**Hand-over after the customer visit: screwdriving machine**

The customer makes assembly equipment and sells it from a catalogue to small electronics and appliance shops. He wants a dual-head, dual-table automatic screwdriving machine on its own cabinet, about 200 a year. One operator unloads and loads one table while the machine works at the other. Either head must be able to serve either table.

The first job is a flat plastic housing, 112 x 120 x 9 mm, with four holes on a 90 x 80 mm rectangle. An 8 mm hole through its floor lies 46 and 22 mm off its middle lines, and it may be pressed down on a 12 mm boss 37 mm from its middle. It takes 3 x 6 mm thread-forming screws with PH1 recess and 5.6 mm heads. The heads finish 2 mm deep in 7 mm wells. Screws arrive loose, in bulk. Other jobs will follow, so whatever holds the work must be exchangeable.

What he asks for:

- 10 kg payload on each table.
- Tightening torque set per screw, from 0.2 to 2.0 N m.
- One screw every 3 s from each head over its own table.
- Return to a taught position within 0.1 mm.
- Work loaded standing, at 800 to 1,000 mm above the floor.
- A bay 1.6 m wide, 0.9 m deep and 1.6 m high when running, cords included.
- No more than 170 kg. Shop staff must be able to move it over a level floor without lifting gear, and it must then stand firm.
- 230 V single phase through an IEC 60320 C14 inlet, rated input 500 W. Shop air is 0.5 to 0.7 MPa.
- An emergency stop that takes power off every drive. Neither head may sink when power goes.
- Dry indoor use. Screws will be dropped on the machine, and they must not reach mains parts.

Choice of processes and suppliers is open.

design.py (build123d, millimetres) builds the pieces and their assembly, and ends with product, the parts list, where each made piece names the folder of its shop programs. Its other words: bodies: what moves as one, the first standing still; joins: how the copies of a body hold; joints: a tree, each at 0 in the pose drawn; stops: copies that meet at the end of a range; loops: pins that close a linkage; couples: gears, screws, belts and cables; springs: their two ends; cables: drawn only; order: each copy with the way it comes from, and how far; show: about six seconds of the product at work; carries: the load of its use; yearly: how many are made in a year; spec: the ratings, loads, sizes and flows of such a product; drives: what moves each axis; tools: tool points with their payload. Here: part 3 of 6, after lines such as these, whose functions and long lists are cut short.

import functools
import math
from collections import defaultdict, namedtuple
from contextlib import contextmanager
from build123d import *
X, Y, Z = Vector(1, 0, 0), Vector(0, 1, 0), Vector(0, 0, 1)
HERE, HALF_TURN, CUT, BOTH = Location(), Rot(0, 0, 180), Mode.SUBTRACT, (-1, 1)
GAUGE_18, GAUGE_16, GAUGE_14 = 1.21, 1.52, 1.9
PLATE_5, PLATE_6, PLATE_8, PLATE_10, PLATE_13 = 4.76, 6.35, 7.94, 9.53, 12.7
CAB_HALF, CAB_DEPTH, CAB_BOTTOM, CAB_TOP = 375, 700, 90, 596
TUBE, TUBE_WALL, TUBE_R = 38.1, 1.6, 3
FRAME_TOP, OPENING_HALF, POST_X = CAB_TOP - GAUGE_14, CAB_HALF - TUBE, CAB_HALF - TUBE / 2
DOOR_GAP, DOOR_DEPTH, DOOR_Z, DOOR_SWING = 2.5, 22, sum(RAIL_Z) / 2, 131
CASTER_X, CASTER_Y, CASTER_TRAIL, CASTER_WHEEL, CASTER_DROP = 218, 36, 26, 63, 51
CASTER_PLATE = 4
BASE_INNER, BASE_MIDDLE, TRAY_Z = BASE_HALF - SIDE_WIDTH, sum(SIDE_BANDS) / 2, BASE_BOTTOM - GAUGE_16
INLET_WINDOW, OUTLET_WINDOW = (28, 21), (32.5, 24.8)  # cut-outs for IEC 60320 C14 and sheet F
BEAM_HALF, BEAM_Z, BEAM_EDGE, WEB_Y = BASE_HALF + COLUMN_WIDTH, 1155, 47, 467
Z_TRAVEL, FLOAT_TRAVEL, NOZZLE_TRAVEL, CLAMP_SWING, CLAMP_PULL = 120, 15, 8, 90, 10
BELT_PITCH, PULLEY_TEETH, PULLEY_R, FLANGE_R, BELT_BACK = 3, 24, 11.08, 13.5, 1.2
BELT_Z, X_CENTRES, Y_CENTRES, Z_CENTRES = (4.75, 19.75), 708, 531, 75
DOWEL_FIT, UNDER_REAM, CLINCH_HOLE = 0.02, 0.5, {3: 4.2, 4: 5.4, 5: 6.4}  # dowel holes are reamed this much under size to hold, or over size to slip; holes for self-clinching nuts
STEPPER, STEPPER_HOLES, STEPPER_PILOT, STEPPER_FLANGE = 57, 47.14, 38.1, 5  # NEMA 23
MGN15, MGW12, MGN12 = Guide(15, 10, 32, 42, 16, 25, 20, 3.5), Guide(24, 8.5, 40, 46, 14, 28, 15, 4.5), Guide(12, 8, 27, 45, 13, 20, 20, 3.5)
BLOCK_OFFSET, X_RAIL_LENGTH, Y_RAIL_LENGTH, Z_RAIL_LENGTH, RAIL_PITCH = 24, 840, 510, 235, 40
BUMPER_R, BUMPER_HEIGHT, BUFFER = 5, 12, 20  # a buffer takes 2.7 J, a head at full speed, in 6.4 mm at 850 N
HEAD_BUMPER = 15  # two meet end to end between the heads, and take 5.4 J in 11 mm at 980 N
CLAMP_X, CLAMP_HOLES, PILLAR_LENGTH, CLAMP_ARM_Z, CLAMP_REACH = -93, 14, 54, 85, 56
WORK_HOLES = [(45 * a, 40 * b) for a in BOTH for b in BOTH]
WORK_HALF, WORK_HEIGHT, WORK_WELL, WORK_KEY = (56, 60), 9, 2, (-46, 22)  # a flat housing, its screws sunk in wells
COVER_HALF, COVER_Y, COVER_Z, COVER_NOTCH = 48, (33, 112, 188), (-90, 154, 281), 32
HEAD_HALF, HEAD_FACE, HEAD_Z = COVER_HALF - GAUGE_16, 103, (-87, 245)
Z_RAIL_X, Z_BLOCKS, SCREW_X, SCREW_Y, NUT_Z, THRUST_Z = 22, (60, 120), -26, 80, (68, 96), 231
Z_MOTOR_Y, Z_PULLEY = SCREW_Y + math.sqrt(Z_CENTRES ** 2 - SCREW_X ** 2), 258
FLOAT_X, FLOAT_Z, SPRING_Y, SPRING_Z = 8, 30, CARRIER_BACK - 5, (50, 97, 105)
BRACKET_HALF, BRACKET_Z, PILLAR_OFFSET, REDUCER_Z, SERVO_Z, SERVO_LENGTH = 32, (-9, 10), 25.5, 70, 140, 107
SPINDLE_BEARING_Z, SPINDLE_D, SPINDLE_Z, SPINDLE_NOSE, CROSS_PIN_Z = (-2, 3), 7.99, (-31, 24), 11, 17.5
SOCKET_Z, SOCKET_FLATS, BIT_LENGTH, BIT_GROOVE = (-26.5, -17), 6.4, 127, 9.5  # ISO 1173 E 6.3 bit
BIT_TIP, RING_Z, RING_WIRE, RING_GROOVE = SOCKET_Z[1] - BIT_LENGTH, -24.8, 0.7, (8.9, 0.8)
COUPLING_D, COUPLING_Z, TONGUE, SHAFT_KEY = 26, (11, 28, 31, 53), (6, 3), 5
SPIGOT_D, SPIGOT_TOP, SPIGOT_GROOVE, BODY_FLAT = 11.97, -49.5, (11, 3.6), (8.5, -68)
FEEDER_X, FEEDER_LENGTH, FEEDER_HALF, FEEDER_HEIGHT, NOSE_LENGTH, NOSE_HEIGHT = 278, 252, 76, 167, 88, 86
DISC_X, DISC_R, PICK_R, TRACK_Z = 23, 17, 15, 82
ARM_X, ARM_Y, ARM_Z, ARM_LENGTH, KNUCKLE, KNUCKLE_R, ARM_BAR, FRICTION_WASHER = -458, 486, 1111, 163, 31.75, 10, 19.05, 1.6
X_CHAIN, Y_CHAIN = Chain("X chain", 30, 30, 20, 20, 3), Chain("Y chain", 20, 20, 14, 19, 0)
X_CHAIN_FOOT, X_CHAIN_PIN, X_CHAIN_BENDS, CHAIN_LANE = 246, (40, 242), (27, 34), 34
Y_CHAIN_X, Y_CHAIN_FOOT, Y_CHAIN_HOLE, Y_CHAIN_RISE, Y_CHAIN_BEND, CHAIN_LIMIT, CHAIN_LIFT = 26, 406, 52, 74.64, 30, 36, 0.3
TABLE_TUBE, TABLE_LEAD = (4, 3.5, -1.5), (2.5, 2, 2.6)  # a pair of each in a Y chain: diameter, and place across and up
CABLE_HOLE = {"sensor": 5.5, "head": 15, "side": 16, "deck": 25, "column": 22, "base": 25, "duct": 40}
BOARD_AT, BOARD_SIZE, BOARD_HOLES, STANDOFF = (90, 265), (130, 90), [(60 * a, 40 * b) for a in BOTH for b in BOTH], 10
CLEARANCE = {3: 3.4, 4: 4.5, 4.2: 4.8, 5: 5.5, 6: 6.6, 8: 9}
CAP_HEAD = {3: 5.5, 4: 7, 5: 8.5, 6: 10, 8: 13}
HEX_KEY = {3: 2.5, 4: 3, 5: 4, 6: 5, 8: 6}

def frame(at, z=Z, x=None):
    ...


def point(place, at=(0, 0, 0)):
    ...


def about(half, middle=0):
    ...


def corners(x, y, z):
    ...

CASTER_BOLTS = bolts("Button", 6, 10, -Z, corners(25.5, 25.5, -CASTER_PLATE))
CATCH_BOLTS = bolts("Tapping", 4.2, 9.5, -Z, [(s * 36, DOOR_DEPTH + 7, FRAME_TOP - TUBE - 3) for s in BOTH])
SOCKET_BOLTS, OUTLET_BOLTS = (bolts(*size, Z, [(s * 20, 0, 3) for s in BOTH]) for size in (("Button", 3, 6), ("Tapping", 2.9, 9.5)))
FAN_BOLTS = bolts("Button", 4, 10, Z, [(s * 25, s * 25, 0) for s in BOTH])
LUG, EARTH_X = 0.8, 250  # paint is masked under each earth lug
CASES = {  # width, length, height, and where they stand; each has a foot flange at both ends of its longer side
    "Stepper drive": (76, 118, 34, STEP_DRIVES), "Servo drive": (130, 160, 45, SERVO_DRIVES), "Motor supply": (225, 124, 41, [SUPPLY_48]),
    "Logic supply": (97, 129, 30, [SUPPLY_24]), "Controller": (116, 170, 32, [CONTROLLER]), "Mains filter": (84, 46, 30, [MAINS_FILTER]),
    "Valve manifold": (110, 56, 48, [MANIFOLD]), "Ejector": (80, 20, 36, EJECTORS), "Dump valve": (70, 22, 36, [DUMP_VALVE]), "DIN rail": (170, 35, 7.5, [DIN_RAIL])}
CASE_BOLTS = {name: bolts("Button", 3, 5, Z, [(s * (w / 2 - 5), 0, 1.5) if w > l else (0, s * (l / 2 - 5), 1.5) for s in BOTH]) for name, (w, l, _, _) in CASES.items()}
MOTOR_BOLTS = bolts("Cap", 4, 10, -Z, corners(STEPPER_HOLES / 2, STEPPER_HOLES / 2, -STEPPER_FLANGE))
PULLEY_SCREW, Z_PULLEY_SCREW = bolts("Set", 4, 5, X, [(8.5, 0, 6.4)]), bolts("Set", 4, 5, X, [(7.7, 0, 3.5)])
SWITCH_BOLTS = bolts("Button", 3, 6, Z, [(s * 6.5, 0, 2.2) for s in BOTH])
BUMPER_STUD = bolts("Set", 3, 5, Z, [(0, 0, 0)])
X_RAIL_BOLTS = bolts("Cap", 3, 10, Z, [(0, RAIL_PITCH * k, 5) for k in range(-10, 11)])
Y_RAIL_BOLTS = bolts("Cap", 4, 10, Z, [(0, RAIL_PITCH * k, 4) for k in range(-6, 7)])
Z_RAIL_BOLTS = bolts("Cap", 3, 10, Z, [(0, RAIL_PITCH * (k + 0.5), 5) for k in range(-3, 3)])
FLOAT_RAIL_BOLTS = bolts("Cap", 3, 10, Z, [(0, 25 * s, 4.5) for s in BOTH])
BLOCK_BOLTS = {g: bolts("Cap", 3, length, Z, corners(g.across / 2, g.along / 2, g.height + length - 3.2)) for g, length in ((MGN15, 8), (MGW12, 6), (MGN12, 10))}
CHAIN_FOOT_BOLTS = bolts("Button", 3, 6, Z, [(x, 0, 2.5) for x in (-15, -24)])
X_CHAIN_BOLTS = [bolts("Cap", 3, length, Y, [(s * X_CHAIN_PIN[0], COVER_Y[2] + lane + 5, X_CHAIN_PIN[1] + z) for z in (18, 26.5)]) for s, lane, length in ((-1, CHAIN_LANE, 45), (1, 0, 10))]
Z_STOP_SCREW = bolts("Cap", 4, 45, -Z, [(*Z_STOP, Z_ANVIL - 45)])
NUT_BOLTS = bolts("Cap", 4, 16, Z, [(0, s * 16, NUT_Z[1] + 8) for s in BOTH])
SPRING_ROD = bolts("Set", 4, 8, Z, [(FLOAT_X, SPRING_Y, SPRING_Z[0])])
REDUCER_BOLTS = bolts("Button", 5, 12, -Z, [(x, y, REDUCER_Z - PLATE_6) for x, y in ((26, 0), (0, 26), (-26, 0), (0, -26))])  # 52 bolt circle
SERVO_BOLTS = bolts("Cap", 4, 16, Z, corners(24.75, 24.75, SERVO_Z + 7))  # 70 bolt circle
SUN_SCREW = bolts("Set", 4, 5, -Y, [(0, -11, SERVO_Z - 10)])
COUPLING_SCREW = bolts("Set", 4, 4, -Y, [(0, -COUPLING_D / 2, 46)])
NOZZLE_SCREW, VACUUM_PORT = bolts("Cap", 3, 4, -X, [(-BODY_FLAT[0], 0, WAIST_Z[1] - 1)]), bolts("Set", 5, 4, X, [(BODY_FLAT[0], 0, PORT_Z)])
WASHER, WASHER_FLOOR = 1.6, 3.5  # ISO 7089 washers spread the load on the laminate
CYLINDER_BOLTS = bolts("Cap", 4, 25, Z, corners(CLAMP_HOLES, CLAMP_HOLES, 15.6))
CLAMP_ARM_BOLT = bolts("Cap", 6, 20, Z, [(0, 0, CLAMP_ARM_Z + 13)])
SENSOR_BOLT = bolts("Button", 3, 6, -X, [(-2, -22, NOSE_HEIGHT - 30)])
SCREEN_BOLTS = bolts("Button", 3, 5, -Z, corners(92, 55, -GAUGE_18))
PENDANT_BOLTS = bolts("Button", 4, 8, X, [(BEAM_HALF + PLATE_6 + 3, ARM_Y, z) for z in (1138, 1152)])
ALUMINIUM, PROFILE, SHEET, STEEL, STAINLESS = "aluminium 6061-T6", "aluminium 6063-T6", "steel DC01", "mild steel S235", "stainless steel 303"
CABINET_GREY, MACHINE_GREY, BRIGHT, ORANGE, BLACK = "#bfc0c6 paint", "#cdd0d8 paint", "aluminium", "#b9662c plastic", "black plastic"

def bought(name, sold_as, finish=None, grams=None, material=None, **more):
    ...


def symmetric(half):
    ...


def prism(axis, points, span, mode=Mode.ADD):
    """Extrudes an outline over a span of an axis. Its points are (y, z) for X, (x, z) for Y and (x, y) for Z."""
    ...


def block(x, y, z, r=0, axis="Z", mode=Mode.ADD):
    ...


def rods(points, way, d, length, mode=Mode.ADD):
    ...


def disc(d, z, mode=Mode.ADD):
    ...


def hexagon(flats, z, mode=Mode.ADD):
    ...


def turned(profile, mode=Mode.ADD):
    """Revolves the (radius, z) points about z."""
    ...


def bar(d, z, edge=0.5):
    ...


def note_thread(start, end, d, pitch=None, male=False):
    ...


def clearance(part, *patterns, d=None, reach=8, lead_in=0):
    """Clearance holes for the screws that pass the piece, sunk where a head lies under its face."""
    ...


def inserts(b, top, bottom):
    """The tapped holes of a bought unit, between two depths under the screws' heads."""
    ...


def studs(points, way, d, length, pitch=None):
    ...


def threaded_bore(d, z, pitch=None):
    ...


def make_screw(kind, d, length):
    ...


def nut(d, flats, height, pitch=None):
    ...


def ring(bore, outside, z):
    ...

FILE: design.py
@bought("Standoff", f"STANDOFF M3x{STANDOFF}")
def make_standoff():
    return ring(3, 4.2, (0, STANDOFF))


@bought("Washer", "ISO7089 M6")
def make_washer():
    return ring(6.4, 12, (0, WASHER))


@bought("Friction washer", "NYLON M8")
def make_friction_washer():
    return ring(8.4, 16, (0, FRICTION_WASHER))


@bought("Idler bearing inner", "BEARING 625")
def make_idler_bearing_inner():
    return ring(5, 8.5, (0, 5))


@bought("Idler bearing outer", "BEARING 625")
def make_idler_bearing_outer():
    return ring(8.6, 16, (0, 5))


@bought("Bearing inner", "BEARING 688")
def make_bearing_inner():
    return ring(8, 10.6, (0, 5))


@bought("Bearing outer", "BEARING 688")
def make_bearing_outer():
    return ring(10.7, 16, (0, 5))


THRUST_PAIR = "angular contact ball bearings 708, 8 x 22, matched pair"


@bought("Thrust bearing inner", THRUST_PAIR, "steel", 8)
def make_thrust_bearing_inner():
    return ring(8, 12.5, (THRUST_Z, HEAD_Z[1]))


@bought("Thrust bearing outer", THRUST_PAIR, "steel", 16)
def make_thrust_bearing_outer():
    return ring(12.6, 22, (THRUST_Z, HEAD_Z[1]))


# ---------------------------------------------------------------- Bought fittings of the cabinet

LEVELLER, CASTER = "levelling foot M16, pad 80", "swivel caster, 63 mm polyurethane wheel"


@bought("Foot pad", LEVELLER, BLACK, 70, "PA6")
def make_foot_pad():
    with BuildPart() as p:
        turned([(39, 0), (40, 2), (40, 9, 2), (19, 24, 3), (15, 24)])
        disc(14, (10, 24), CUT)
    return p.part


@bought("Foot stem", LEVELLER, "zinc steel", 190, STEEL)
def make_foot_stem():
    with BuildPart() as p:
        turned([(7, 10), (7, 24), (16, 24), (16, 27), (9, 42), (7, 46)])
        hexagon(17, (40, 48))
        studs([(0, 0, 48)], Z, 16, 70)
    return p.part


@bought("Caster plate", CASTER, "zinc steel", 110, STEEL)
def make_caster_plate():
    with BuildPart() as p:
        block(about(33), about(33), (-CASTER_PLATE, 0), 5)
        turned([(20, -14), (20, -9), (12, -9), (12, -CASTER_PLATE)])
        clearance(p, CASTER_BOLTS)
    return p.part


@bought("Caster fork", CASTER, "zinc steel", 170, STEEL)
def make_caster_fork():
    with BuildPart() as p:
        turned([(24, -CASTER_PLATE - 0.1), (26, -7), (26, -15), (22, -20)])
        turned([(20.1, -14.1), (20.1, -8.9), (12.1, -8.9), (12.1, -CASTER_PLATE)], CUT)
        for s in BOTH:
            prism("Y", [(-15, -13), (19, -13), (CASTER_TRAIL + 14, -CASTER_DROP - 9, 7), (CASTER_TRAIL - 9, -CASTER_DROP - 9, 7)], about(1.25, s * 16.5))
        rods([(CASTER_TRAIL, -20, -CASTER_DROP)], Y, 10, 40)
    return p.part


@bought("Caster wheel", CASTER, "#5a1620 plastic", 110, "PA6")
def make_caster_wheel():
    with BuildPart() as p:
        bar(CASTER_WHEEL, about(15), 3)
        disc(10.2, about(15), CUT)
    return p.part


@bought("Pivot bush", "flanged nylon bush 5 x 8", "white plastic", material="PA6")
def make_pivot_bush():
    with BuildPart() as p:
        turned([(4, -4), (4, 0), (6, 0), (6, DOOR_GAP - 0.05)])
        disc(5.3, (-4, DOOR_GAP), CUT)
    return p.part


@bought("Door catch", "double magnetic door catch", "white plastic", 30)
def make_door_catch():
    with BuildPart() as p:
        block(about(28), (DOOR_DEPTH, DOOR_DEPTH + 14), (-14, 0))
        block(about(43), (DOOR_DEPTH + 1, DOOR_DEPTH + 13), (-3, 0), 2)
        clearance(p, CATCH_BOLTS.on(Pos(0, 0, TUBE - FRAME_TOP)))
    return p.part


@bought("Flush handle", "flush door handle 40 x 104, with studs", "chrome", 110, "zinc")
def make_flush_handle():
    with BuildPart() as p:
        block(about(20), about(52), (0, 3), 3)
        chamfer(p.edges().group_by(Axis.Z)[-1], 1.5)
        block(about(15.6), about(40.6), (-15, 0), 2)
        block(about(13.5), about(38.5), (-13.5, 3), 2, mode=CUT)
        block((5, 14), about(39), (0.5, 3))
        studs([(0, s * 47, 0) for s in BOTH], -Z, 3, 7)
    return p.part


@bought("Rubber mount", "rubber machine mount 40 x 36, M8 stud and bush", "black rubber", 80, "rubber NR")
def make_rubber_mount():
    with BuildPart() as p:
        turned([(17, 0), (20, TRAY_Z - CAB_TOP)])
        studs([(0, 0, TRAY_Z - CAB_TOP)], Z, 8, 16)
        threaded_bore(8, (0, 13))
    return p.part


# ---------------------------------------------------------------- Bought drive parts

AXIS_MOTOR, Z_STEPPER = "closed-loop stepper motor NEMA 23, 2 N m, 48 V 4 A, 1000-line encoder", "stepper motor NEMA 23, 1.2 N m, 48 V 3 A, with 24 V power-off brake"
SERVO, REDUCER = "AC servo motor 60 mm, 230 V 200 W, 0.64 N m, 3000 rpm, with encoder", "planetary reducer size 60, 5:1, keyed shaft 14 x 35"
BALL_SCREW, GUIDE_15, GUIDE_WIDE, GUIDE_12 = "ball screw 12 x 20 with flange nut, ends machined", "linear guide MGN15C", "linear guide MGW12C", "linear guide MGN12H"


def notched(side, notch, r=1):
    a, b = side / 2, side / 2 - notch
    return symmetric([(b, -a, r), (b, -b, 3), (a, -b, r), (a, b, r), (b, b, 3), (b, a, r)])


def stepper(length):
    with BuildPart() as p:
        block(about(STEPPER / 2), about(STEPPER / 2), (-STEPPER_FLANGE, 0), 4)
        prism("Z", notched(STEPPER, 9), (-length, -STEPPER_FLANGE))
        disc(STEPPER_PILOT, (0, 1.6))
        block((STEPPER / 2, STEPPER / 2 + 8), about(8), (6 - length, 20 - length), 1, "X")  # keyed socket
        disc(30, (8 - length, -8), CUT)
        disc(8.1, (-length, 2), CUT)
        clearance(p, MOTOR_BOLTS, d=5.1)
    return p.part


def rotor(length, shaft, reach):
    with BuildPart() as p:
        turned([(4, -length - 8), (4, 8.1 - length), (14.7, 8.1 - length), (14.7, -8.1), (4, -8.1), (4, 0), (shaft / 2, 0.5), (shaft / 2, reach - 0.5), (shaft / 2 - 0.5, reach)])
        block((shaft / 2 - 0.5, shaft), about(shaft), (3, reach), mode=CUT)
    return p.part


@bought("Axis motor", AXIS_MOTOR, "black paint", 780, STEEL)
def make_axis_motor():
    return stepper(76)


@bought("Axis rotor", AXIS_MOTOR, "steel", 300, STEEL)
def make_axis_rotor():
    return rotor(76, 8, 24)


@bought("Axis encoder", AXIS_MOTOR, BLACK, 40)
def make_axis_encoder():
    with BuildPart() as p:
        block(about(22), about(22), (-88, -76), 10)
        block((22, 29), about(8), (-87, -77), 1, "X")  # keyed socket
        disc(30, (-85, -76), CUT)
    return p.part


@bought("Z motor", Z_STEPPER, "black paint", 510, STEEL)
def make_z_motor():
    return stepper(56)


@bought("Z rotor", Z_STEPPER, "steel", 190, STEEL)
def make_z_rotor():
    return rotor(56, 6.35, 30)


@bought("Z brake", Z_STEPPER, "zinc steel", 280, STEEL)
def make_z_brake():
    with BuildPart() as p:
        bar(52, (-88, -56), 1.5)
        disc(8.2, (-66, -56), CUT)
    return p.part


def pulley(bore, low, teeth_z, screw):
    with BuildPart() as p:
        with BuildSketch(Plane.XY.offset(teeth_z[0])) as wheel:
            Circle(PULLEY_R)
            with PolarLocations(PULLEY_R - 0.3, PULLEY_TEETH):
                Circle(0.95, mode=CUT)
        extrude(wheel.sketch, teeth_z[1] - teeth_z[0])
        disc(18, (low, teeth_z[0] - 1))
        rods([(0, 0, teeth_z[0] - 1), (0, 0, teeth_z[1])], Z, 2 * FLANGE_R, 1)
        disc(bore, (low, teeth_z[1] + 1), CUT)
        inserts(screw, screw.seats[0].position.X - 9, 7)
    return p.part


@bought("Drive pulley", "timing pulley HTD 3M, 24 teeth, belt 15, bore 8", BRIGHT, material=ALUMINIUM)
def make_drive_pulley():
    return pulley(8, 3, (PLATE_6 + BELT_Z[0] - 0.25, PLATE_6 + BELT_Z[1] + 0.25), PULLEY_SCREW)


@bought("Z pulley", "timing pulley HTD 3M, 24 teeth, belt 9, bore 6.35", BRIGHT, material=ALUMINIUM)
def make_z_pulley():
    return pulley(6.35, 0, (8, 18), Z_PULLEY_SCREW)


def belt(centres, z):
    with BuildPart() as p:  # the back only, as a closed loop; the X and Y belts are open, and their ends meet in the grip
        with BuildSketch(Plane.XY.offset(z[0])) as loop, Locations((-centres / 2, 0)):
            SlotCenterToCenter(centres, 2 * (PULLEY_R + BELT_BACK))
            SlotCenterToCenter(centres, 2 * PULLEY_R, mode=CUT)
        extrude(loop.sketch, z[1] - z[0])
    return p.part


@bought("X belt", "toothed belt HTD 3M 15 wide, steel cord, cut 1488 long", "white plastic", 70, "TPU")
def make_x_belt():
    return belt(X_CENTRES, BELT_Z)


@bought("Y belt", "toothed belt HTD 3M 15 wide, steel cord, cut 1134 long", "white plastic", 55, "TPU")
def make_y_belt():
    return belt(Y_CENTRES, BELT_Z)


@bought("Z belt", "toothed belt HTD 222-3M-9", "black rubber", 6, "rubber CR")
def make_z_belt():
    return belt(Z_CENTRES, (8.5, 17.5))


def rail_section(g, play=0):
    w, h = g.rail_w / 2 + play, g.rail_h
    return symmetric([(w, 0), (w, h - 3.7), (w - 1.1, h - 2.6), (w, h - 1.5), (w, h + play)])


def rail(g, length, screws):
    with BuildPart() as p:
        prism("Y", rail_section(g), about(length / 2))
        clearance(p, screws, d=g.hole)
    return p.part


def runner(g):
    with BuildPart() as p:
        block(about(g.block_w / 2), about(g.block_l / 2 - 6), (3.5, g.height))
        block(about(g.block_w / 2 - 0.5), about(g.block_l / 2), (3.5, g.height - 0.5))
        prism("Y", rail_section(g, 0.04), about(g.block_l), CUT)
        inserts(BLOCK_BOLTS[g], BLOCK_BOLTS[g].length - 3.2, BLOCK_BOLTS[g].length + 1)
    return p.part


@bought("X rail", GUIDE_15, "steel", 890, "hardened shaft steel")
def make_x_rail():
    return rail(MGN15, X_RAIL_LENGTH, X_RAIL_BOLTS)


@bought("Z rail", GUIDE_15, "steel", 250, "hardened shaft steel")
def make_z_rail():
    return rail(MGN15, Z_RAIL_LENGTH, Z_RAIL_BOLTS)


@bought("Guide block", GUIDE_15, "steel", 59, "hardened shaft steel")
def make_guide_block():
    return runner(MGN15)


@bought("Y rail", GUIDE_WIDE, "steel", 760, "hardened shaft steel")
def make_y_rail():
    return rail(MGW12, Y_RAIL_LENGTH, Y_RAIL_BOLTS)


@bought("Y block", GUIDE_WIDE, "steel", 71, "hardened shaft steel")
def make_y_block():
    return runner(MGW12)


@bought("Float rail", GUIDE_12, "steel", 39, "hardened shaft steel")
def make_float_rail():
    return rail(MGN12, MGN12.block_l + FLOAT_TRAVEL - 1, FLOAT_RAIL_BOLTS)


@bought("Float block", GUIDE_12, "steel", 54, "hardened shaft steel")
def make_float_block():
    return runner(MGN12)


@bought("Ball screw", BALL_SCREW, "steel", 270, "hardened shaft steel")
def make_ball_screw():  # hangs in the thrust pair; the lower bearing only steadies it
    foot, journal = HEAD_Z[0] + 12, 8.006  # k5 seat for a ball bearing of 8 bore
    with BuildPart() as p:
        turned([(3.5, foot - 8), (journal / 2, foot - 7.5), (journal / 2, foot), (5, foot), (5, foot + 2), (6, foot + 3), (6, THRUST_Z), (4, THRUST_Z), (4, Z_PULLEY), (3.175, Z_PULLEY), (3.175, Z_PULLEY + 16.5), (2.7, Z_PULLEY + 17)])
        block((2.675, 4), about(4), (Z_PULLEY, Z_PULLEY + 17), mode=CUT)
        note_thread((0, 0, Z_PULLEY), (0, 0, HEAD_Z[1] + 2), 8, 1, True)
    return p.part


@bought("Ball nut", BALL_SCREW, "steel", 120, "hardened shaft steel")
def make_ball_nut():
    with BuildPart() as p:
        disc(40, (NUT_Z[1], NUT_Z[1] + 8))
        block(about(14), about(20), (NUT_Z[1], NUT_Z[1] + 8), mode=Mode.INTERSECT)
        bar(24, (NUT_Z[0] - 7, NUT_Z[1] + 12))
        disc(12.1, (0, THRUST_Z), CUT)
        clearance(p, NUT_BOLTS)
    return p.part


@bought("Bearing lock nut", "self-locking bearing nut M8 x 1 with collar", "blackened steel", material="steel C45")
def make_bearing_lock_nut():
    with BuildPart() as p:
        disc(12, (HEAD_Z[1], Z_PULLEY - 4.5))
        hexagon(13, (Z_PULLEY - 4.5, Z_PULLEY - 0.5))
        disc(8.2, (HEAD_Z[1], HEAD_Z[1] + 4), CUT)
        threaded_bore(8, (HEAD_Z[1] + 4, Z_PULLEY - 0.5), 1)
    return p.part


@bought("Spring rod", "shoulder screw 5 x 55, M4", "blackened steel", material="alloy steel 42CrMo4")
def make_spring_rod():
    length = SPRING_Z[2] - SPRING_Z[0]
    with BuildPart() as p:
        turned([(2.5, 0), (2.5, length), (4.5, length), (4.5, length + 4)])
        hexagon(3, (length + 1.5, length + 4), CUT)
        studs([(0, 0, 0)], -Z, SPRING_ROD.d, SPRING_ROD.length)
    return p.part


@bought("Stop screw", "fully threaded socket screw M4 x 45", "stainless steel", material="stainless steel 304")
def make_stop_screw():
    with BuildPart() as p:
        add(make_screw(*Z_STOP_SCREW[:3]))
        note_thread((0, 0, 0), (0, 0, -Z_STOP_SCREW.length), Z_STOP_SCREW.d, male=True)
    return p.part


def bumper(height):
    with BuildPart() as p:
        bar(2 * BUMPER_R, (0, height))
        studs([(0, 0, 0)], -Z, BUMPER_STUD.d, BUMPER_STUD.length)
    return p.part


@bought("Bumper", "polyurethane bumper 10 x 12, M3 stud", "#e6e0c8 plastic", 2, "TPU")
def make_bumper():
    return bumper(BUMPER_HEIGHT)


@bought("Buffer", "polyurethane bumper 10 x 20, M3 stud", "#e6e0c8 plastic", 3, "TPU")
def make_buffer():
    return bumper(BUFFER)


@bought("Head bumper", "polyurethane bumper 10 x 15, M3 stud", "#e6e0c8 plastic", 2, "TPU")
def make_head_bumper():
    return bumper(HEAD_BUMPER)


@bought("Slot sensor", "slotted photo sensor 24 V NPN", BLACK, 4)
def make_slot_sensor():
    with BuildPart() as p:
        block(about(10), about(6.5), (0, 2.2), 1)
        for s in BOTH:
            block(about(3.3), about(1.9, s * 4.6), (2.2, 12))
        clearance(p, SWITCH_BOLTS)
    return p.part


@bought("Servo motor", SERVO, "#1c1a1c paint", 700, ALUMINIUM)
def make_servo_motor():
    with BuildPart() as p:
        block(about(30), about(30), (SERVO_Z, SERVO_Z + 7), 3)
        prism("Z", notched(60, 9.5, 2), (SERVO_Z + 7, SERVO_Z + 76))
        disc(50, (SERVO_Z - 3, SERVO_Z))
        block((30, 42), about(9), (SERVO_Z + 48, SERVO_Z + 68), 2, "X")
        disc(32, (SERVO_Z + 10, SERVO_Z + 68), CUT)
        disc(14.1, (SERVO_Z - 3, SERVO_Z + 76), CUT)
        clearance(p, SERVO_BOLTS)
    return p.part


@bought("Servo encoder", SERVO, "#1c1a1c paint", 70)
def make_servo_encoder():
    with BuildPart() as p:
        prism("Z", notched(60, 9.5, 2), (SERVO_Z + 76, SERVO_Z + SERVO_LENGTH))
        chamfer(p.edges().group_by(Axis.Z)[-1], 1.5)
        block((30, 41), about(9), (SERVO_Z + 82, SERVO_Z + 104), 2, "X")
        disc(40, (SERVO_Z + 76, SERVO_Z + 100), CUT)
    return p.part


@bought("Servo rotor", SERVO, "steel", 230, STEEL)
def make_servo_rotor():
    with BuildPart() as p:
        bar(14, (SERVO_Z - 25, SERVO_Z + 90))
        disc(31, (SERVO_Z + 10.1, SERVO_Z + 67.9))
        block(about(7), (-8, -6), (SERVO_Z - 25, SERVO_Z - 5), mode=CUT)
    return p.part


@bought("Reducer housing", REDUCER, BRIGHT, 330, ALUMINIUM)
def make_reducer_housing():
    z = REDUCER_Z
    with BuildPart() as p:
        block(about(30), about(30), (SERVO_Z - 22, SERVO_Z), 3)
        turned([(30, SERVO_Z - 22), (43, SERVO_Z - 14), (43, SERVO_Z)], Mode.INTERSECT)
        turned([(20, z - 3), (20, z), (30, z), (30, z + 7), (25, z + 7), (25, z + 39), (26, z + 39), (26, SERVO_Z - 22)])
        turned([(7.05, z - 3), (7.05, z + 14), (22, z + 14), (22, z + 38), (14.1, z + 38), (14.1, SERVO_Z - 3.5), (25.02, SERVO_Z - 3.5), (25.02, SERVO_Z)], CUT)
        rods([point(SUN_SCREW.seats[0])], -Y, 9, 20, CUT)
        inserts(REDUCER_BOLTS, PLATE_6, PLATE_6 + 7)
        inserts(SERVO_BOLTS, 7, 18)
    return p.part


@bought("Reducer ring", REDUCER, "#3a3c48 paint", 230, STEEL)
def make_reducer_ring():
    with BuildPart() as p:
        disc(60, (REDUCER_Z + 7, REDUCER_Z + 39))
        disc(50, (REDUCER_Z, SERVO_Z), CUT)
        rods([(0, -28, REDUCER_Z + z) for z in (11, 34)], -Y, 6, 3, CUT)
    return p.part


@bought("Reducer sun", REDUCER, "steel", 80, STEEL)
def make_reducer_sun():
    with BuildPart() as p:
        turned([(5.5, REDUCER_Z + 22.5), (5.5, REDUCER_Z + 40), (14, REDUCER_Z + 40), (14, SERVO_Z - 5)])
        disc(14, (SERVO_Z - 26, SERVO_Z), CUT)
        inserts(SUN_SCREW, -3, 6)
    return p.part


@bought("Reducer output", REDUCER, "steel", 210, STEEL)
def make_reducer_output():
    with BuildPart() as p:
        bar(14, (REDUCER_Z - 35, REDUCER_Z + 15))
        disc(42, (REDUCER_Z + 14.1, REDUCER_Z + 22))
        with Locations((0, 0, REDUCER_Z + 29)), PolarLocations(13.75, 3):
            Cylinder(8, 14)
        block(about(SHAFT_KEY / 2), (-9, -4), (REDUCER_Z - 32.5, REDUCER_Z - 7.5), 2.4, "Y")  # DIN 6885 key 5 x 5 x 25
    return p.part


OLDHAM = "steel Oldham coupling 26 with bronze slider, 10 N m, bore 14 with keyway, bore 8 with pin hole"


@bought("Coupling", OLDHAM, "stainless steel", material=STAINLESS)
def make_coupling():
    low, top = COUPLING_Z[2:]
    with BuildPart() as p:
        bar(COUPLING_D, (low, top), 1)
        disc(14.02, (low, top), CUT)
        block(about(SHAFT_KEY / 2 + 0.01), (-9.3, 0), (low, top), mode=CUT)
        block(about(COUPLING_D), about(TONGUE[0] / 2), (low, low + TONGUE[1] + 0.2), mode=CUT)
        inserts(COUPLING_SCREW, 0, COUPLING_SCREW.length)
    return p.part


@bought("Coupling slider", OLDHAM, "brass", material="phosphor bronze")
def make_coupling_slider():  # takes up 0.8 of offset and 1 degree between reducer and spindle
    (low, top), (width, height) = COUPLING_Z[1:3], TONGUE
    with BuildPart() as p:
        block(about(COUPLING_D), about(width / 2), (low, top + height))
        block(about(width / 2), about(COUPLING_D), (low - height, top))
        disc(COUPLING_D, (low - height, top + height), Mode.INTERSECT)
        disc(COUPLING_D, (low, top))
    return p.part


@bought("Coupling hub", OLDHAM, "stainless steel", material=STAINLESS)
def make_coupling_hub():
    low, top = COUPLING_Z[:2]
    with BuildPart() as p:
        bar(COUPLING_D, (low, top), 1)
        disc(8.02, (low, top), CUT)
        block(about(TONGUE[0] / 2), about(COUPLING_D), (top - TONGUE[1] - 0.2, top), mode=CUT)
        rods([(0, -COUPLING_D / 2, CROSS_PIN_Z)], Y, 3 - DOWEL_FIT, COUPLING_D, CUT)
    return p.part


@bought("Bit", "power bit PH1, ISO 1173 E 6.3, blade 4, 127 long", "steel", material="tool steel O1")
def make_bit():
    end = SOCKET_Z[1]
    with BuildPart() as p:
        hexagon(6.35, (end - 25, end))
        turned([(3, end - 25), (3.7, end - 24), (3.7, end - 1.2), (3, end)], Mode.INTERSECT)
        turned([(0.4, BIT_TIP), (2, BIT_TIP + 4), (2, end - 28), (3, end - 25)])
        with Locations((0, 0, end - BIT_GROOVE)):
            Torus(4.75, 2.4, mode=CUT)
        with Locations((0, 0, BIT_TIP + 2)), GridLocations(2.5, 2.5, 2, 2):
            Box(2, 2, 6, mode=CUT)
    return p.part


@bought("Bit ring", "wire snap ring 6.6 x 0.7 for a 6.35 bit socket", "steel", material="spring steel", flexible=True)
def make_bit_ring():
    with BuildPart() as p:
        disc(6.6 + 2 * RING_WIRE, about(RING_WIRE / 2))
        disc(6.6, about(RING_WIRE / 2), CUT)
        block(about(0.75), (0, 5), about(1), mode=CUT)
    return p.part


@bought("Nozzle screw", "socket head screw M3 x 4 with dog point", "stainless steel", material="stainless steel 304")
def make_nozzle_screw():  # with its head seated, its point stands 0.2 clear of the nozzle's waist
    d, thread = NOZZLE_SCREW.d, 2.8
    with BuildPart() as p:
        turned([(1, -NOZZLE_SCREW.length), (1, 0), (CAP_HEAD[d] / 2, 0), (CAP_HEAD[d] / 2, 0.9 * d), (0.45 * CAP_HEAD[d], d)])
        hexagon(HEX_KEY[d], (0.45 * d, d), CUT)
        studs([(0, 0, 0)], -Z, d, thread)
    return p.part


@bought("Shaft seal", "rotary shaft seal 4 x 8 x 3", "black rubber", material="rubber NBR")
def make_shaft_seal():
    return ring(4, 8, (SPIGOT_TOP - 3, SPIGOT_TOP))

# ---------------------------------------------------------------- Bought cable chains

LARGE_CHAIN, SMALL_CHAIN = "cable drag chain 15 x 23, pitch 30, radius 48", "cable drag chain 10 x 13, pitch 20, radius 32"


def cheeks(c, inner):
    return [about(0.8, s * (c.width / 2 - 0.8 - 1.8 * inner)) for s in BOTH]


def chain_link(c):
    r = c.height / 2
    with BuildPart() as p:
        for inner, x in ((0, (0, c.pitch - 0.42 * r)), (1, (0.42 * r, c.pitch))):
            for y in cheeks(c, inner):
                block(x, y, about(r))
                rods([(c.pitch * inner, y[0], 0)], Y, c.height, 1.6)
                rods([(c.pitch * (1 - inner), y[0], 0)], Y, c.height + 0.4, 1.6, CUT)
        block((r + 0.4, c.pitch - r - 0.4), about(c.width / 2 - 1), about(r))
        block((1, c.pitch - 1), about(c.width / 2 - 3.6), (-r, 0))
        rods([(c.pitch, -c.width / 2, 0)], Y, 4, c.width)
        rods([(0, -c.width / 2, 0)], Y, 4.3, c.width, CUT)
        block((-r, c.pitch + r), about(c.width / 2 - 3.4), about(r - 2), mode=CUT)
    return p.part


def chain_foot(c):
    r = c.height / 2
    with BuildPart() as p:
        block((-29, -r - 0.6), about(c.width / 2 - 1.8), (0, 2.5))
        for s, y in zip(BOTH, cheeks(c, 1)):
            block((-29, 0), y, about(r, r + CHAIN_LIFT))
            rods([(0, y[0], r + CHAIN_LIFT)], Y, c.height, 1.6)
            rods([(0, s * c.width / 2, r + CHAIN_LIFT)], -s * Y, 4, 2)
        clearance(p, CHAIN_FOOT_BOLTS)
    return p.part


@bought("X chain link", LARGE_CHAIN, BLACK, material="PA6")
def make_x_chain_link():
    return chain_link(X_CHAIN)


@bought("X chain foot", LARGE_CHAIN, BLACK, material="PA6")
def make_x_chain_foot():
    return chain_foot(X_CHAIN)


@bought("X chain end", LARGE_CHAIN, BLACK, material="PA6")
def make_x_chain_end():  # a fixed, level end; at the inner end of the stroke ten links still lie on the duct, and no pin bends over 35 degrees
    with BuildPart() as p:
        for y in cheeks(X_CHAIN, 0):
            block(about(4), y, (0, 14.5))
            rods([(0, y[0], 0)], Y, X_CHAIN.height, 1.6)
        block(about(4), about(X_CHAIN.width / 2), (12.5, 14.5))
        block(about(5), (-CHAIN_LANE / 2, 5 - CHAIN_LANE / 2), (12.5, 33))
        rods([(0, -CHAIN_LANE / 2, 0)], Y, 4.3, CHAIN_LANE, CUT)
        clearance(p, X_CHAIN_BOLTS[1].seen_from(Pos(X_CHAIN_PIN[0], COVER_Y[2] + CHAIN_LANE / 2, X_CHAIN_PIN[1])))
    return p.part


@bought("Y chain link", SMALL_CHAIN, BLACK, material="PA6")
def make_y_chain_link():
    return chain_link(Y_CHAIN)


@bought("Y chain foot", SMALL_CHAIN, BLACK, material="PA6")
def make_y_chain_foot():
    return chain_foot(Y_CHAIN)


@bought("Y chain end", SMALL_CHAIN, BLACK, material="PA6")
def make_y_chain_end():
    half = Y_CHAIN.width / 2 + 2
    with BuildPart() as p:
        for y in cheeks(Y_CHAIN, 0):
            block((0, 29), y, about(Y_CHAIN.height / 2))
            rods([(0, y[0], 0)], Y, Y_CHAIN.height, 1.6)
        block((11, 29), about(half), (-15, -6))
        rods([(0, -half, 0)], Y, 4.3, 2 * half, CUT)
        rods([(x, -half, -11) for x in about(5, 20)], Y, CLEARANCE[3], 2 * half, CUT)
    return p.part


# ---------------------------------------------------------------- Bought pneumatics

SWING_CLAMP, REGULATOR = "pneumatic swing clamp cylinder, bore 25, 90 degrees, with two reed switches", "air filter-regulator G1/4 with gauge"


@bought("Clamp cylinder", SWING_CLAMP, BRIGHT, 130, ALUMINIUM)
def make_clamp_cylinder():
    with BuildPart() as p:
        block(about(18.5), about(18.5), (0, 20), 2)
        bar(31, (19, 62), 1.5)
        disc(25, (40 - CLAMP_PULL, 50), CUT)
        disc(12.1, (15, 62), CUT)
        for x, y, z in corners(CLAMP_HOLES + 1.5, CLAMP_HOLES + 1.5, 15.6):
            block(about(5.5, x), about(5.5, y), (z, 20), 4, mode=CUT)
        rods([(x, 18.5, 9) for x in about(5)], Y, 8, 12)
        clearance(p, CYLINDER_BOLTS)
    return p.part


@bought("Clamp switch", SWING_CLAMP, BLACK, 1)
def make_clamp_switch():  # reed switch
    with BuildPart() as p:
        block(about(3), (14, 20.5), about(11), 1)
        disc(31, about(11), CUT)
    return p.part


@bought("Clamp piston", SWING_CLAMP, BRIGHT, 12, ALUMINIUM)
def make_clamp_piston():
    return ring(9.1, 24.9, (40, 50))


@bought("Clamp rod", SWING_CLAMP, "chrome", 45, "steel C45")
def make_clamp_rod():
    with BuildPart() as p:
        turned([(6, 30), (6, 39.95), (4.5, 39.95), (4.5, 50.05), (6, 50.05), (6, CLAMP_ARM_Z + 3)])
        for s in BOTH:
            block(about(1, s * 6), about(6), (CLAMP_ARM_Z - 1, CLAMP_ARM_Z + 3), mode=CUT)
        inserts(CLAMP_ARM_BOLT, 10, 23)
    return p.part


@bought("Regulator", REGULATOR, BLACK, 170, "zinc")
def make_regulator():
    with BuildPart() as p:
        block(about(20), about(20), (-36, -GAUGE_14), 7)
        studs([(0, 0, -GAUGE_14)], Z, 30, 10, 1.5)
        turned([(14, 8), (13.5, 33), (11.5, 36)])
        rods([(0, -34, -20)], Y, 14, 68)
        rods([(0, -34, -20)], Y, 8, 68, CUT)
    return p.part


@bought("Regulator bowl", REGULATOR, "#d9d6c8 plastic", 30, "PC")
def make_regulator_bowl():
    with BuildPart() as p:
        turned([(6, -90), (15, -86, 6), (16, -36)])
        disc(26, (-80, -36), CUT)
    return p.part


@bought("Regulator drain", REGULATOR, BLACK, 4)
def make_regulator_drain():
    with BuildPart() as p:
        bar(12, (-104, -90), 1.5)
    return p.part


@bought("Regulator gauge", REGULATOR, BLACK, 50)
def make_regulator_gauge():
    with BuildPart() as p:
        turned([(5, 20), (5, 27), (19, 27), (21, 29), (21, 51), (19, 51), (19, 49)])
    return p.part


@bought("Regulator nut", "panel nut M30 x 1.5", "#d8434a plastic", 5, "acetal (POM)")
def make_regulator_nut():
    with BuildPart() as p:
        bar(38, (0, 7), 1)
        threaded_bore(30, (0, 7), 1.5)
    return p.part


@bought("Air elbow", "plug-in elbow for 8 mm tube", BLACK, 6, "acetal (POM)")
def make_air_elbow():
    with BuildPart() as p:
        turned([(4, -12), (4, 0), (6.5, 0), (6.5, 15, 3)])
        rods([(0, 0, 8)], X, 12, 24)
        rods([(0, 0, 8)], X, 8, 24, CUT)
        disc(5, (-12, 8), CUT)
    return p.part


@bought("Vacuum fitting", "twin barb fitting M5 with captive gasket, for 4 mm tube", "chrome", 3.5, "brass C360")
def make_vacuum_fitting():
    with BuildPart() as p:
        disc(7.8, (0, 0.5))
        hexagon(8, (0.5, 7))
        rods([(0, s * 2.1, 7) for s in BOTH], Z, 3.2, 7)
        studs([(0, 0, 0)], -Z, 5, 2.8)
        disc(2.5, (-4, 5), CUT)
        rods([(0, s * 2.1, 3) for s in BOTH], Z, 2.2, 11, CUT)
    return p.part


@bought("Y fitting", "push-in Y fitting for 4 mm tube", BLACK, 6)
def make_y_fitting():
    with BuildPart() as p:
        block(about(9), about(5.5), (-18, 0), 5)
        bar(11.5, (-1, 18), 1)
        disc(4, (-2, 18), CUT)
        block(about(6), about(2), (-18, -2), 1.9, mode=CUT)
    return p.part


@bought("Vacuum filter", "in-line vacuum filter with clip", "white plastic", 15)
def make_vacuum_filter():
    with BuildPart() as p:
        block(about(6), (-12, 5), (0, 2), 2)
        rods([(-18, -14, 10.5)], X, 19, 36)
        rods([(-26, -14, 10.5)], X, 10, 52)
        rods([(-26, -14, 10.5)], X, 4, 52, CUT)
        disc(CLEARANCE[3], (0, 2), CUT)
    return p.part


@bought("Lead boot", "rubber strain relief boot for an 8 mm hole", "black rubber", material="rubber")
def make_lead_boot():
    with BuildPart() as p:
        turned([(4, -8), (4, 0), (5.5, 0), (5.5, 5), (7.5, 9, 3), (7.5, 16, 3), (4, 20)])
        disc(4, (-8, 20), CUT)
    return p.part


@bought("Deck seal", "multi-hole sealing grommet for a 25 mm hole, for two 4 and two 2.5 mm lines", "black rubber", material="rubber")
def make_deck_seal():  # shuts the deck over the mains units against dropped screws
    r = CABLE_HOLE["deck"] / 2
    with BuildPart() as p:
        turned([(r, -14), (r, 0), (r + 1.5, 0), (r + 1.5, 1), (r + 1, 1.5), (r - 2, 1.5), (r - 2, -11)])
        for d, y, z in (TABLE_TUBE, TABLE_LEAD):
            rods([(-z, s * y, 0) for s in BOTH], -Z, d, 14, CUT)
    return p.part


@bought("Cable tie", "nylon cable tie 2.5 wide", "white plastic", material="PA6")
def make_cable_tie():
    with BuildPart() as p:
        with BuildSketch():
            SlotOverall(13.6, 8)
            SlotOverall(11.6, 6, mode=CUT)
        extrude(amount=1.25, both=True)
        block(about(2.2), (3.5, 7), about(2.2), 0.5)
    return p.part


# ---------------------------------------------------------------- Bought electrics

def case_halves(name):
    width, length = CASES[name][:2]
    return (width / 2 - 10, length / 2) if width > length else (width / 2, length / 2 - 10)


def terminals(name):
    """The tops of a case's terminals: in a step at the front of the large ones, along the middle of the small ones."""
    (x, y), height = case_halves(name), CASES[name][2]
    count = int((2 * x - 8) / 7.62)
    return [(7.62 * (k - (count - 1) / 2), *((6 - y, height - 4) if min(x, y) > 30 else (0, height))) for k in range(count)]


def case(name):
    (width, length, height, _), (x, y) = CASES[name], case_halves(name)
    with BuildPart() as p:
        block(about(width / 2), about(length / 2), (0, 1.5))
        block(about(x), about(y), (1.5, height), 1.5)
        if min(x, y) > 30:
            block(about(x - 4), (-y, 12 - y), (height - 12, height), mode=CUT)
            with Locations(*terminals(name)):
                Box(6, 9, 8, align=(Align.CENTER, Align.CENTER, Align.MAX))
            with Locations((0, y / 2, height)), GridLocations(9, 0, int(x / 5), 1):
                Box(4, y - 12, 6, mode=CUT)
        clearance(p, CASE_BOLTS[name])
    return p.part


@bought("Stepper drive", "microstepping drive 48 V 5 A, encoder input", "black paint", 280, ALUMINIUM)
def make_stepper_drive():
    return case("Stepper drive")


@bought("Servo drive", "servo drive 230 V 200 W, torque mode, safe torque off", "dark grey plastic", 800)
def make_servo_drive():
    return case("Servo drive")


@bought("Motor supply", "enclosed power supply 230 V to 48 V 600 W, with remote off", BRIGHT, 950, ALUMINIUM)
def make_motor_supply():
    return case("Motor supply")


@bought("Logic supply", "enclosed power supply 230 V to 24 V 100 W", BRIGHT, 340, ALUMINIUM)
def make_logic_supply():
    return case("Logic supply")


@bought("Controller", "six-axis motion controller 24 V", "dark grey paint", 520, SHEET)
def make_controller():
    return case("Controller")


@bought("Mains filter", "mains filter 250 V 6 A", "zinc steel", 150, SHEET)
def make_mains_filter():
    return case("Mains filter")


@bought("Valve manifold", "manifold with four 5/2 solenoid valves 24 V 2.5 W and exhaust throttles", BRIGHT, 560, ALUMINIUM)
def make_valve_manifold():
    return case("Valve manifold")


@bought("Dump valve", "3/2 solenoid valve 24 V 2.5 W, exhausts when off", BRIGHT, 110, ALUMINIUM)
def make_dump_valve():
    return case("Dump valve")


@bought("Ejector", "vacuum ejector with vacuum sensor 24 V", "dark grey plastic", 70)
def make_ejector():
    return case("Ejector")


SWITCHGEAR = "DIN rail set: breaker C6, contactor 9 A with 24 V coil, safety relay, terminals"


@bought("DIN rail", SWITCHGEAR, "zinc steel", 60, SHEET)
def make_din_rail():
    width, length, height, _ = CASES["DIN rail"]
    with BuildPart() as p:  # EN 60715, 35 x 7.5
        prism("X", symmetric([(13.5, 0), (13.5, height - 1), (length / 2, height - 1), (length / 2, height), (12.5, height), (12.5, 1.5)]), about(width / 2))
        clearance(p, CASE_BOLTS["DIN rail"])
    return p.part


def din_module(x, half, shoulder, height):
    with BuildPart() as p:
        prism("X", symmetric([(17.5, 7.5), (17.5, 6.5), (15, 6.5), (15, 3), (half, 3), (half, shoulder), (half / 2, shoulder), (half / 2, height)]), x)
    return p.part


@bought("Breaker", SWITCHGEAR, "white plastic", 220)
def make_breaker():
    return din_module((34, 70), 40, 44, 68)


@bought("Contactor", SWITCHGEAR, "light grey plastic", 230)
def make_contactor():
    return din_module((-3, 33), 41, 44, 64)


@bought("Safety relay", SWITCHGEAR, "yellow plastic", 160)
def make_safety_relay():
    return din_module((-27, -4), 45, 44, 72)


@bought("Terminal block", SWITCHGEAR, "grey plastic", 80)
def make_terminal_block():
    return din_module((-70, -28), 36, 36, 44)


@bought("Fan", "fan 60 x 60 x 15, 24 V 2 W", BLACK, 45)
def make_fan():
    with BuildPart() as p:
        block(about(30), about(30), (-15 - GAUGE_16, -GAUGE_16), 4)
        disc(57, (-20, 0), CUT)
        disc(26, (-15, -3))
        with Locations((0, 0, -9)), PolarLocations(20.5, 7):
            Box(17, 12, 1, rotation=(40, 0, 0))
        inserts(FAN_BOLTS, GAUGE_16, 11)
    return p.part


def mains_socket(window, flange):  # IEC 60320 flange, holes 40 apart
    block(about(flange[0] / 2), about(flange[1] / 2), (0, 3), 5)
    block(about(window[0] / 2 - 0.3), about(window[1] / 2 - 0.3), (-18, 0), 3.5)


@bought("Mains inlet", "appliance inlet IEC 60320 C14, 250 V 10 A", BLACK, 15, "PA6 V0")
def make_mains_inlet():
    with BuildPart() as p:
        mains_socket(INLET_WINDOW, (48, 24))
        block(about(12), about(8), (-12, 3), 3, mode=CUT)
        clearance(p, SOCKET_BOLTS)
    return p.part


@bought("Mains outlet", "appliance outlet IEC 60320 sheet F, 250 V 10 A", BLACK, 15, "PA6 V0")
def make_mains_outlet():
    with BuildPart() as p:
        mains_socket(OUTLET_WINDOW, (50, 30))
        block(about(14.5), about(10.75), (-12, 3), 3, mode=CUT)
        block(about(11.5), about(7.75), (-12, 3), 3)
        clearance(p, SOCKET_BOLTS)
    return p.part


@bought("Mains plug", "moulded cord plug IEC 60320 sheet E, 250 V 10 A", BLACK, 30, "PVC")
def make_mains_plug():
    with BuildPart() as p:
        block(about(14.5), about(10.75), (-12, 3), 3)
        block(about(12), about(8.25), (-12, 3), 3, mode=CUT)
        block(about(15), about(11), (3, 32), 3)
        turned([(8, 32), (5, 56)])
    return p.part


@bought("Ferrite", "ferrite sleeve moulded on the cord", BLACK, 20)
def make_ferrite():
    with BuildPart() as p:
        bar(19, about(19), 3)
        disc(6, about(19), CUT)
    return p.part


@bought("Lead plug", "keyed 4-pole in-line power plug and socket, 250 V 5 A", "white plastic", 3, "PA6 V0")
def make_lead_plug():
    with BuildPart() as p:
        block(about(5.5), about(5.5), (-11, 1), 1)
        block(about(4.8), about(4.8), (1, 10), 1)
        block((4, 7), about(2), about(5))
        disc(6, about(11), CUT)
    return p.part


@bought("Encoder plug", "shielded 8-pole round in-line plug and socket, 30 V", "chrome", 14, "zinc")
def make_encoder_plug():
    with BuildPart() as p:
        turned([(4.5, -11), (5.5, -9), (5.5, -3), (6.5, -3), (6.5, 3), (5.5, 3), (5.5, 9), (4.5, 11)])
        disc(5, about(11), CUT)
    return p.part


@bought("Mains switch", "round lit rocker switch 20 mm, two-pole, 250 V 6 A", "#a02018 plastic", 6)
def make_mains_switch():
    gap = ring(16, 18, (-18, -1))
    with BuildPart() as p:
        turned([(9.9, -18), (9.9, -8), (10.4, -3.1), (9.9, -3.1), (9.9, 0), (11.5, 0), (11.5, 2), (8, 2), (7, 5)])
        add(gap, mode=CUT)
    return p.part


@bought("Earth lug", "ring terminal M4", "brass", material="copper")
def make_earth_lug():
    with BuildPart() as p:
        block((-4.5, 14), about(4.5), (0, LUG), 4)
        disc(CLEARANCE[4], (0, LUG), CUT)
    return p.part


BUTTON, STOP_BUTTON, KEYPAD, TOUCHSCREEN = "lit push button 19 mm, 24 V", "emergency stop button 22 mm, two break contacts", "program keypad with display 24 V", "7 inch touchscreen 24 V"


@bought("Button body", BUTTON, "stainless steel", 16, STAINLESS)
def make_button_body():
    with BuildPart() as p:
        turned([(8, -28), (8, -12), (9.5, -12), (9.5, 0), (11, 0), (11, 1), (9.5, 2), (8.5, 2), (8.5, -2), (4.5, -2), (4.5, 2.4)])
        note_thread((0, 0, 0), (0, 0, -12), 19, 1, True)
    return p.part


@bought("Green light", BUTTON, "#35d6a0 plastic", 1)
def make_green_light():
    return ring(9, 17, (-2, 2.2))


@bought("Red light", BUTTON, "#f0643c plastic", 1)
def make_red_light():
    return ring(9, 17, (-2, 2.2))


@bought("Button nut", "panel nut M19 x 1", "chrome", material="brass C360")
def make_button_nut():
    return nut(19, 22, 3, 1)


@bought("Stop body", STOP_BUTTON, "#eeb030 plastic", 35)
def make_stop_body():
    with BuildPart() as p:
        turned([(10, -38), (10, -12), (11, -12), (11, 0), (15, 0), (15, 8), (13, 12), (6, 12), (6, 2)])
        note_thread((0, 0, 0), (0, 0, -12), 22, 1, True)
    return p.part


@bought("Stop mushroom", STOP_BUTTON, "#d63c48 plastic", 10)
def make_stop_mushroom():
    with BuildPart() as p:
        turned([(5.95, 6), (5.95, 16), (18, 16), (18, 25, 3), (8, 27), (8, 26.4)])
    return p.part


@bought("Stop nut", "panel nut M22 x 1", BLACK, material="PA6")
def make_stop_nut():
    return nut(22, 26, 5, 1)


KEYS = [(-52, 12), (-52, 0), *[(x, -12) for x in (-52, -36, -20, -4, 18, 50)], *[(x, y) for x in (6, 22, 38, 54) for y in (12, 0)]]


@bought("Keypad bezel", KEYPAD, "chrome", 70, "ABS")
def make_keypad_bezel():
    with BuildPart() as p:
        block(about(71), about(23), (0, 4), 4)
        chamfer(p.edges().group_by(Axis.Z)[-1], 1.5)
        block(about(59.6), about(16.6), (-12, 0), 3.5)
        block(about(67), about(19.5), (1, 4), 2, mode=CUT)
        studs([(s * 65, 0, 0) for s in BOTH], -Z, 3, 7)
    return p.part


@bought("Keypad keys", KEYPAD, "#5a9be0 plastic", 8)
def make_keypad_keys():
    with BuildPart() as p:
        block(about(67), about(19.5), (1, 2), 2)
        for x, y in KEYS:
            block(about(6.5, x), about(4.2, y), (2, 4.2), 2)
    return p.part


@bought("Keypad face", KEYPAD, "#16202c plastic", 6)
def make_keypad_face():
    with BuildPart() as p:
        block(about(67), about(19.5), (2, 3.2), 2)
        add([make_keypad_keys(), make_keypad_display()], mode=CUT)
    return p.part


@bought("Keypad display", KEYPAD, "white plastic", 6)
def make_keypad_display():
    with BuildPart() as p:
        block((-42, -5), (-5, 15), (2, 3.4), 1)
    return p.part


@bought("Touchscreen", TOUCHSCREEN, "#262a3a plastic", 480, "PC-ABS")
def make_touchscreen():
    with BuildPart() as p:
        block(about(97), about(71), (0, 6), 4)
        chamfer(p.edges().group_by(Axis.Z)[-1], 1.5)
        block(about(85.5), about(63.5), (-28, 0), 2)
        block(about(77), (-42, 45), (5, 6), mode=CUT)
        inserts(SCREEN_BOLTS, GAUGE_18, 6)
    return p.part


@bought("Touch panel", TOUCHSCREEN, "#58aef0 plastic", 60, "glass")
def make_touch_panel():
    with BuildPart() as p:
        block(about(77), (-42, 45), (5, 5.6))
    return p.part


@bought("Pendant", "teach pendant 24 V in its holster", "#1e1e26 plastic", 420, "ABS")
def make_pendant():
    x = BEAM_HALF + PLATE_6
    with BuildPart() as p:
        prism("Y", [(x + 3, 1123, 2), (x + 30, 1123, 4), (x + 30, 1030, 10), (x + 20, 1005, 5), (x + 18, 955, 3), (x + 3, 955, 2)], (412, 498))
        block((x, x + 3), about(9, ARM_Y), (1090, 1160), 3, "X")
        block((x + 29, x + 30), (422, 488), (1070, 1112), 2, "X", CUT)
        with Locations(frame((x + 30, 455, 1050), X, Y)), GridLocations(14, 11, 5, 3):
            Box(10, 7, 2)
        clearance(p, PENDANT_BOLTS)
    return p.part


# ---------------------------------------------------------------- Bought screw presenters: x back from the nose

PRESENTER = "screw presenter with its disc motor, 230 V 15 W"
PRESENTER_SCREWS = [(6, 37), (28, 15), (28, 79), (112, 15), (196, 15), (246, 47), (246, 123), (230, 161), (94, 128)]
PRESENTER_SIDE = [(0, 0), (FEEDER_LENGTH, 0), (FEEDER_LENGTH, FEEDER_HEIGHT, 7), (NOSE_LENGTH, FEEDER_HEIGHT, 7), (NOSE_LENGTH, NOSE_HEIGHT), (0, NOSE_HEIGHT, 2)]
HOPPER_X = (118, 214)


@bought("Presenter housing", PRESENTER, "#e6e4ee paint", 1900, SHEET)
def make_presenter_housing():
    with BuildPart() as p:
        prism("Y", PRESENTER_SIDE, about(FEEDER_HALF - 2))
        block(HOPPER_X, about(FEEDER_HALF - 6), (40, FEEDER_HEIGHT), mode=CUT)
        block(HOPPER_X, about(FEEDER_HALF), (FEEDER_HEIGHT - 2, FEEDER_HEIGHT), mode=CUT)
        block((NOSE_LENGTH, HOPPER_X[0]), about(12), (TRACK_Z, NOSE_HEIGHT + 20), mode=CUT)
        block((0, NOSE_LENGTH), about(34), (TRACK_Z, NOSE_HEIGHT), mode=CUT)
        block((0, 3), about(14), (NOSE_HEIGHT - 34, NOSE_HEIGHT), mode=CUT)
        rods([(0, y, 30) for y in (-28, 0, 28)], X, 8, 4, CUT)
        rods([(DISC_X, 0, TRACK_Z)], -Z, 6.1, 15, CUT)
        rods([(x, -FEEDER_HALF - 1.5, z) for x, z in PRESENTER_SCREWS], Y, 5.5, 2 * FEEDER_HALF + 3)
        inserts(SENSOR_BOLT, 2, 8)
    return p.part


@bought("Presenter side", PRESENTER, "#17171a paint", 300, SHEET)
def make_presenter_side():
    with BuildPart() as p:
        prism("Y", PRESENTER_SIDE, about(1))
        rods([(x, -1, z) for x, z in PRESENTER_SCREWS], Y, 5.5, 2, CUT)
        with Locations(*[frame((168, s, z), Y, X) for s in BOTH for z in (46, 118)]), GridLocations(19.3, 14.5, 7, 3):
            Box(9, 9, 1.6, mode=CUT)
    return p.part


@bought("Presenter lid", PRESENTER, "stainless steel", 110, "stainless steel 304")
def make_presenter_lid():
    with BuildPart() as p:
        block(HOPPER_X, about(FEEDER_HALF - 2), (FEEDER_HEIGHT - 2, FEEDER_HEIGHT - 0.5))
        rods([(sum(HOPPER_X) / 2, s * 45, FEEDER_HEIGHT) for s in BOTH], -Z, 18, 1.2, CUT)
    return p.part


@bought("Presenter track", PRESENTER, "steel", 350, "stainless steel 304")
def make_presenter_track():
    """Escaper guide, light barrier, vibrating rail, holding plate, brush and scoop drum."""
    z = TRACK_Z
    with BuildPart() as p:
        block((3, 48), about(32), (z, z + 2.5), 3)
        block((40, HOPPER_X[1] - 4), about(5), (z, z + 2.5))
        block((40, HOPPER_X[1] - 14), about(1.6), (z, z + 2.5), mode=CUT)
        rods([(DISC_X, 0, z)], Z, 2 * DISC_R + 0.4, 3, CUT)
        for s in BOTH:
            block((4, 14), about(5, s * 25), (z, z + 9), 1)
        block((44.5, NOSE_LENGTH + 20), about(4), (z + 6, z + 8))
        block((66, NOSE_LENGTH - 2), (3, 16), (z, z + 24), 2, "Y")
        rods([(76, -6, z + 17)], Y, 7, 26)
        block((HOPPER_X[0] + 4, HOPPER_X[0] + 30), (3, 9), (z, z + 28))
        rods([(HOPPER_X[1] - 40, 0, z + 10)], X, 100, 39)
        rods([(HOPPER_X[1] - 40, s * 22, z + 14) for s in BOTH], X, 34, 34, CUT)
    return p.part


@bought("Presenter disc", PRESENTER, "steel", 20, "stainless steel 304")
def make_presenter_disc():
    with BuildPart() as p:
        turned([(3, -14), (3, 0.1), (DISC_R, 0.1), (DISC_R, 2.5), (4, 2.5), (4, 4)])
        with PolarLocations(PICK_R + 1, 4):
            Box(5.2, 3.2, 6, mode=CUT)
    return p.part


@bought("Presenter counter", PRESENTER, "#3c64a8 plastic", 15)
def make_presenter_counter():
    with BuildPart() as p:
        block((NOSE_LENGTH - 1.2, NOSE_LENGTH), (-62, -24), (116, 152), 3, "X")
        block((NOSE_LENGTH - 2, NOSE_LENGTH - 0.6), (-57, -29), (131, 148), mode=CUT)
        rods([(NOSE_LENGTH - 1, y, 123) for y in (-32, -43, -54)], -X, 7, 1)
    return p.part


@bought("Presenter controls", PRESENTER, BLACK, 2)
def make_presenter_controls():
    with BuildPart() as p:
        block(about(7), about(10), (0, 2), 1)
        prism("X", [(-7, 2), (7, 2), (7, 5)], about(5))
    return p.part


@bought("Presenter plug", PRESENTER, BLACK, 8)
def make_presenter_plug():
    with BuildPart() as p:
        turned([(5.5, 0), (5.5, 12), (3, 18)])
    return p.part


@bought("Pick sensor", "fibre sensor head 24 V on its bracket", "chrome", 15, "brass C360")
def make_pick_sensor():
    with BuildPart() as p:
        block((-2, 0), (-27, 12), about(6, NOSE_HEIGHT - 30))
        block((-20, -2), (8, 10), (NOSE_HEIGHT - 32, NOSE_HEIGHT - 14))
        rods([(-8, 9, NOSE_HEIGHT - 2)], Vector(-1, 0, -1.2), 10, 30)
        clearance(p, SENSOR_BOLT)
    return p.part


@bought("Workpiece", "customer's plastic housing", "#201a1a plastic", 60, "ABS", prop=True)
def make_workpiece():
    (x, y), tops = WORK_HALF, [(*at, WORK_HEIGHT) for at in WORK_HOLES]
    with BuildPart() as p:
        block(about(x), about(y), (0, WORK_HEIGHT), 6)
        block(about(x - 3), about(y - 3), (3, WORK_HEIGHT), 4, mode=CUT)
        rods([*tops, (CLAMP_X + CLAMP_REACH, 0, WORK_HEIGHT)], -Z, 12, WORK_HEIGHT)
        rods(tops, -Z, 7, WORK_WELL, CUT)
        rods(tops, -Z, 2.5, WORK_HEIGHT, CUT)
        rods([(*WORK_KEY, 0)], Z, 8, WORK_HEIGHT, CUT)
    return p.part


# ---------------------------------------------------------------- Putting it together

PLACES, BODIES, GROUPS = defaultdict(list), {"frame": []}, []
JOINS, JOINTS, STOPS, COUPLES, DRIVES, LOOPS, SPRINGS, TOOLS, CHAINS = [], [], [], [], [], [], [], [], {}
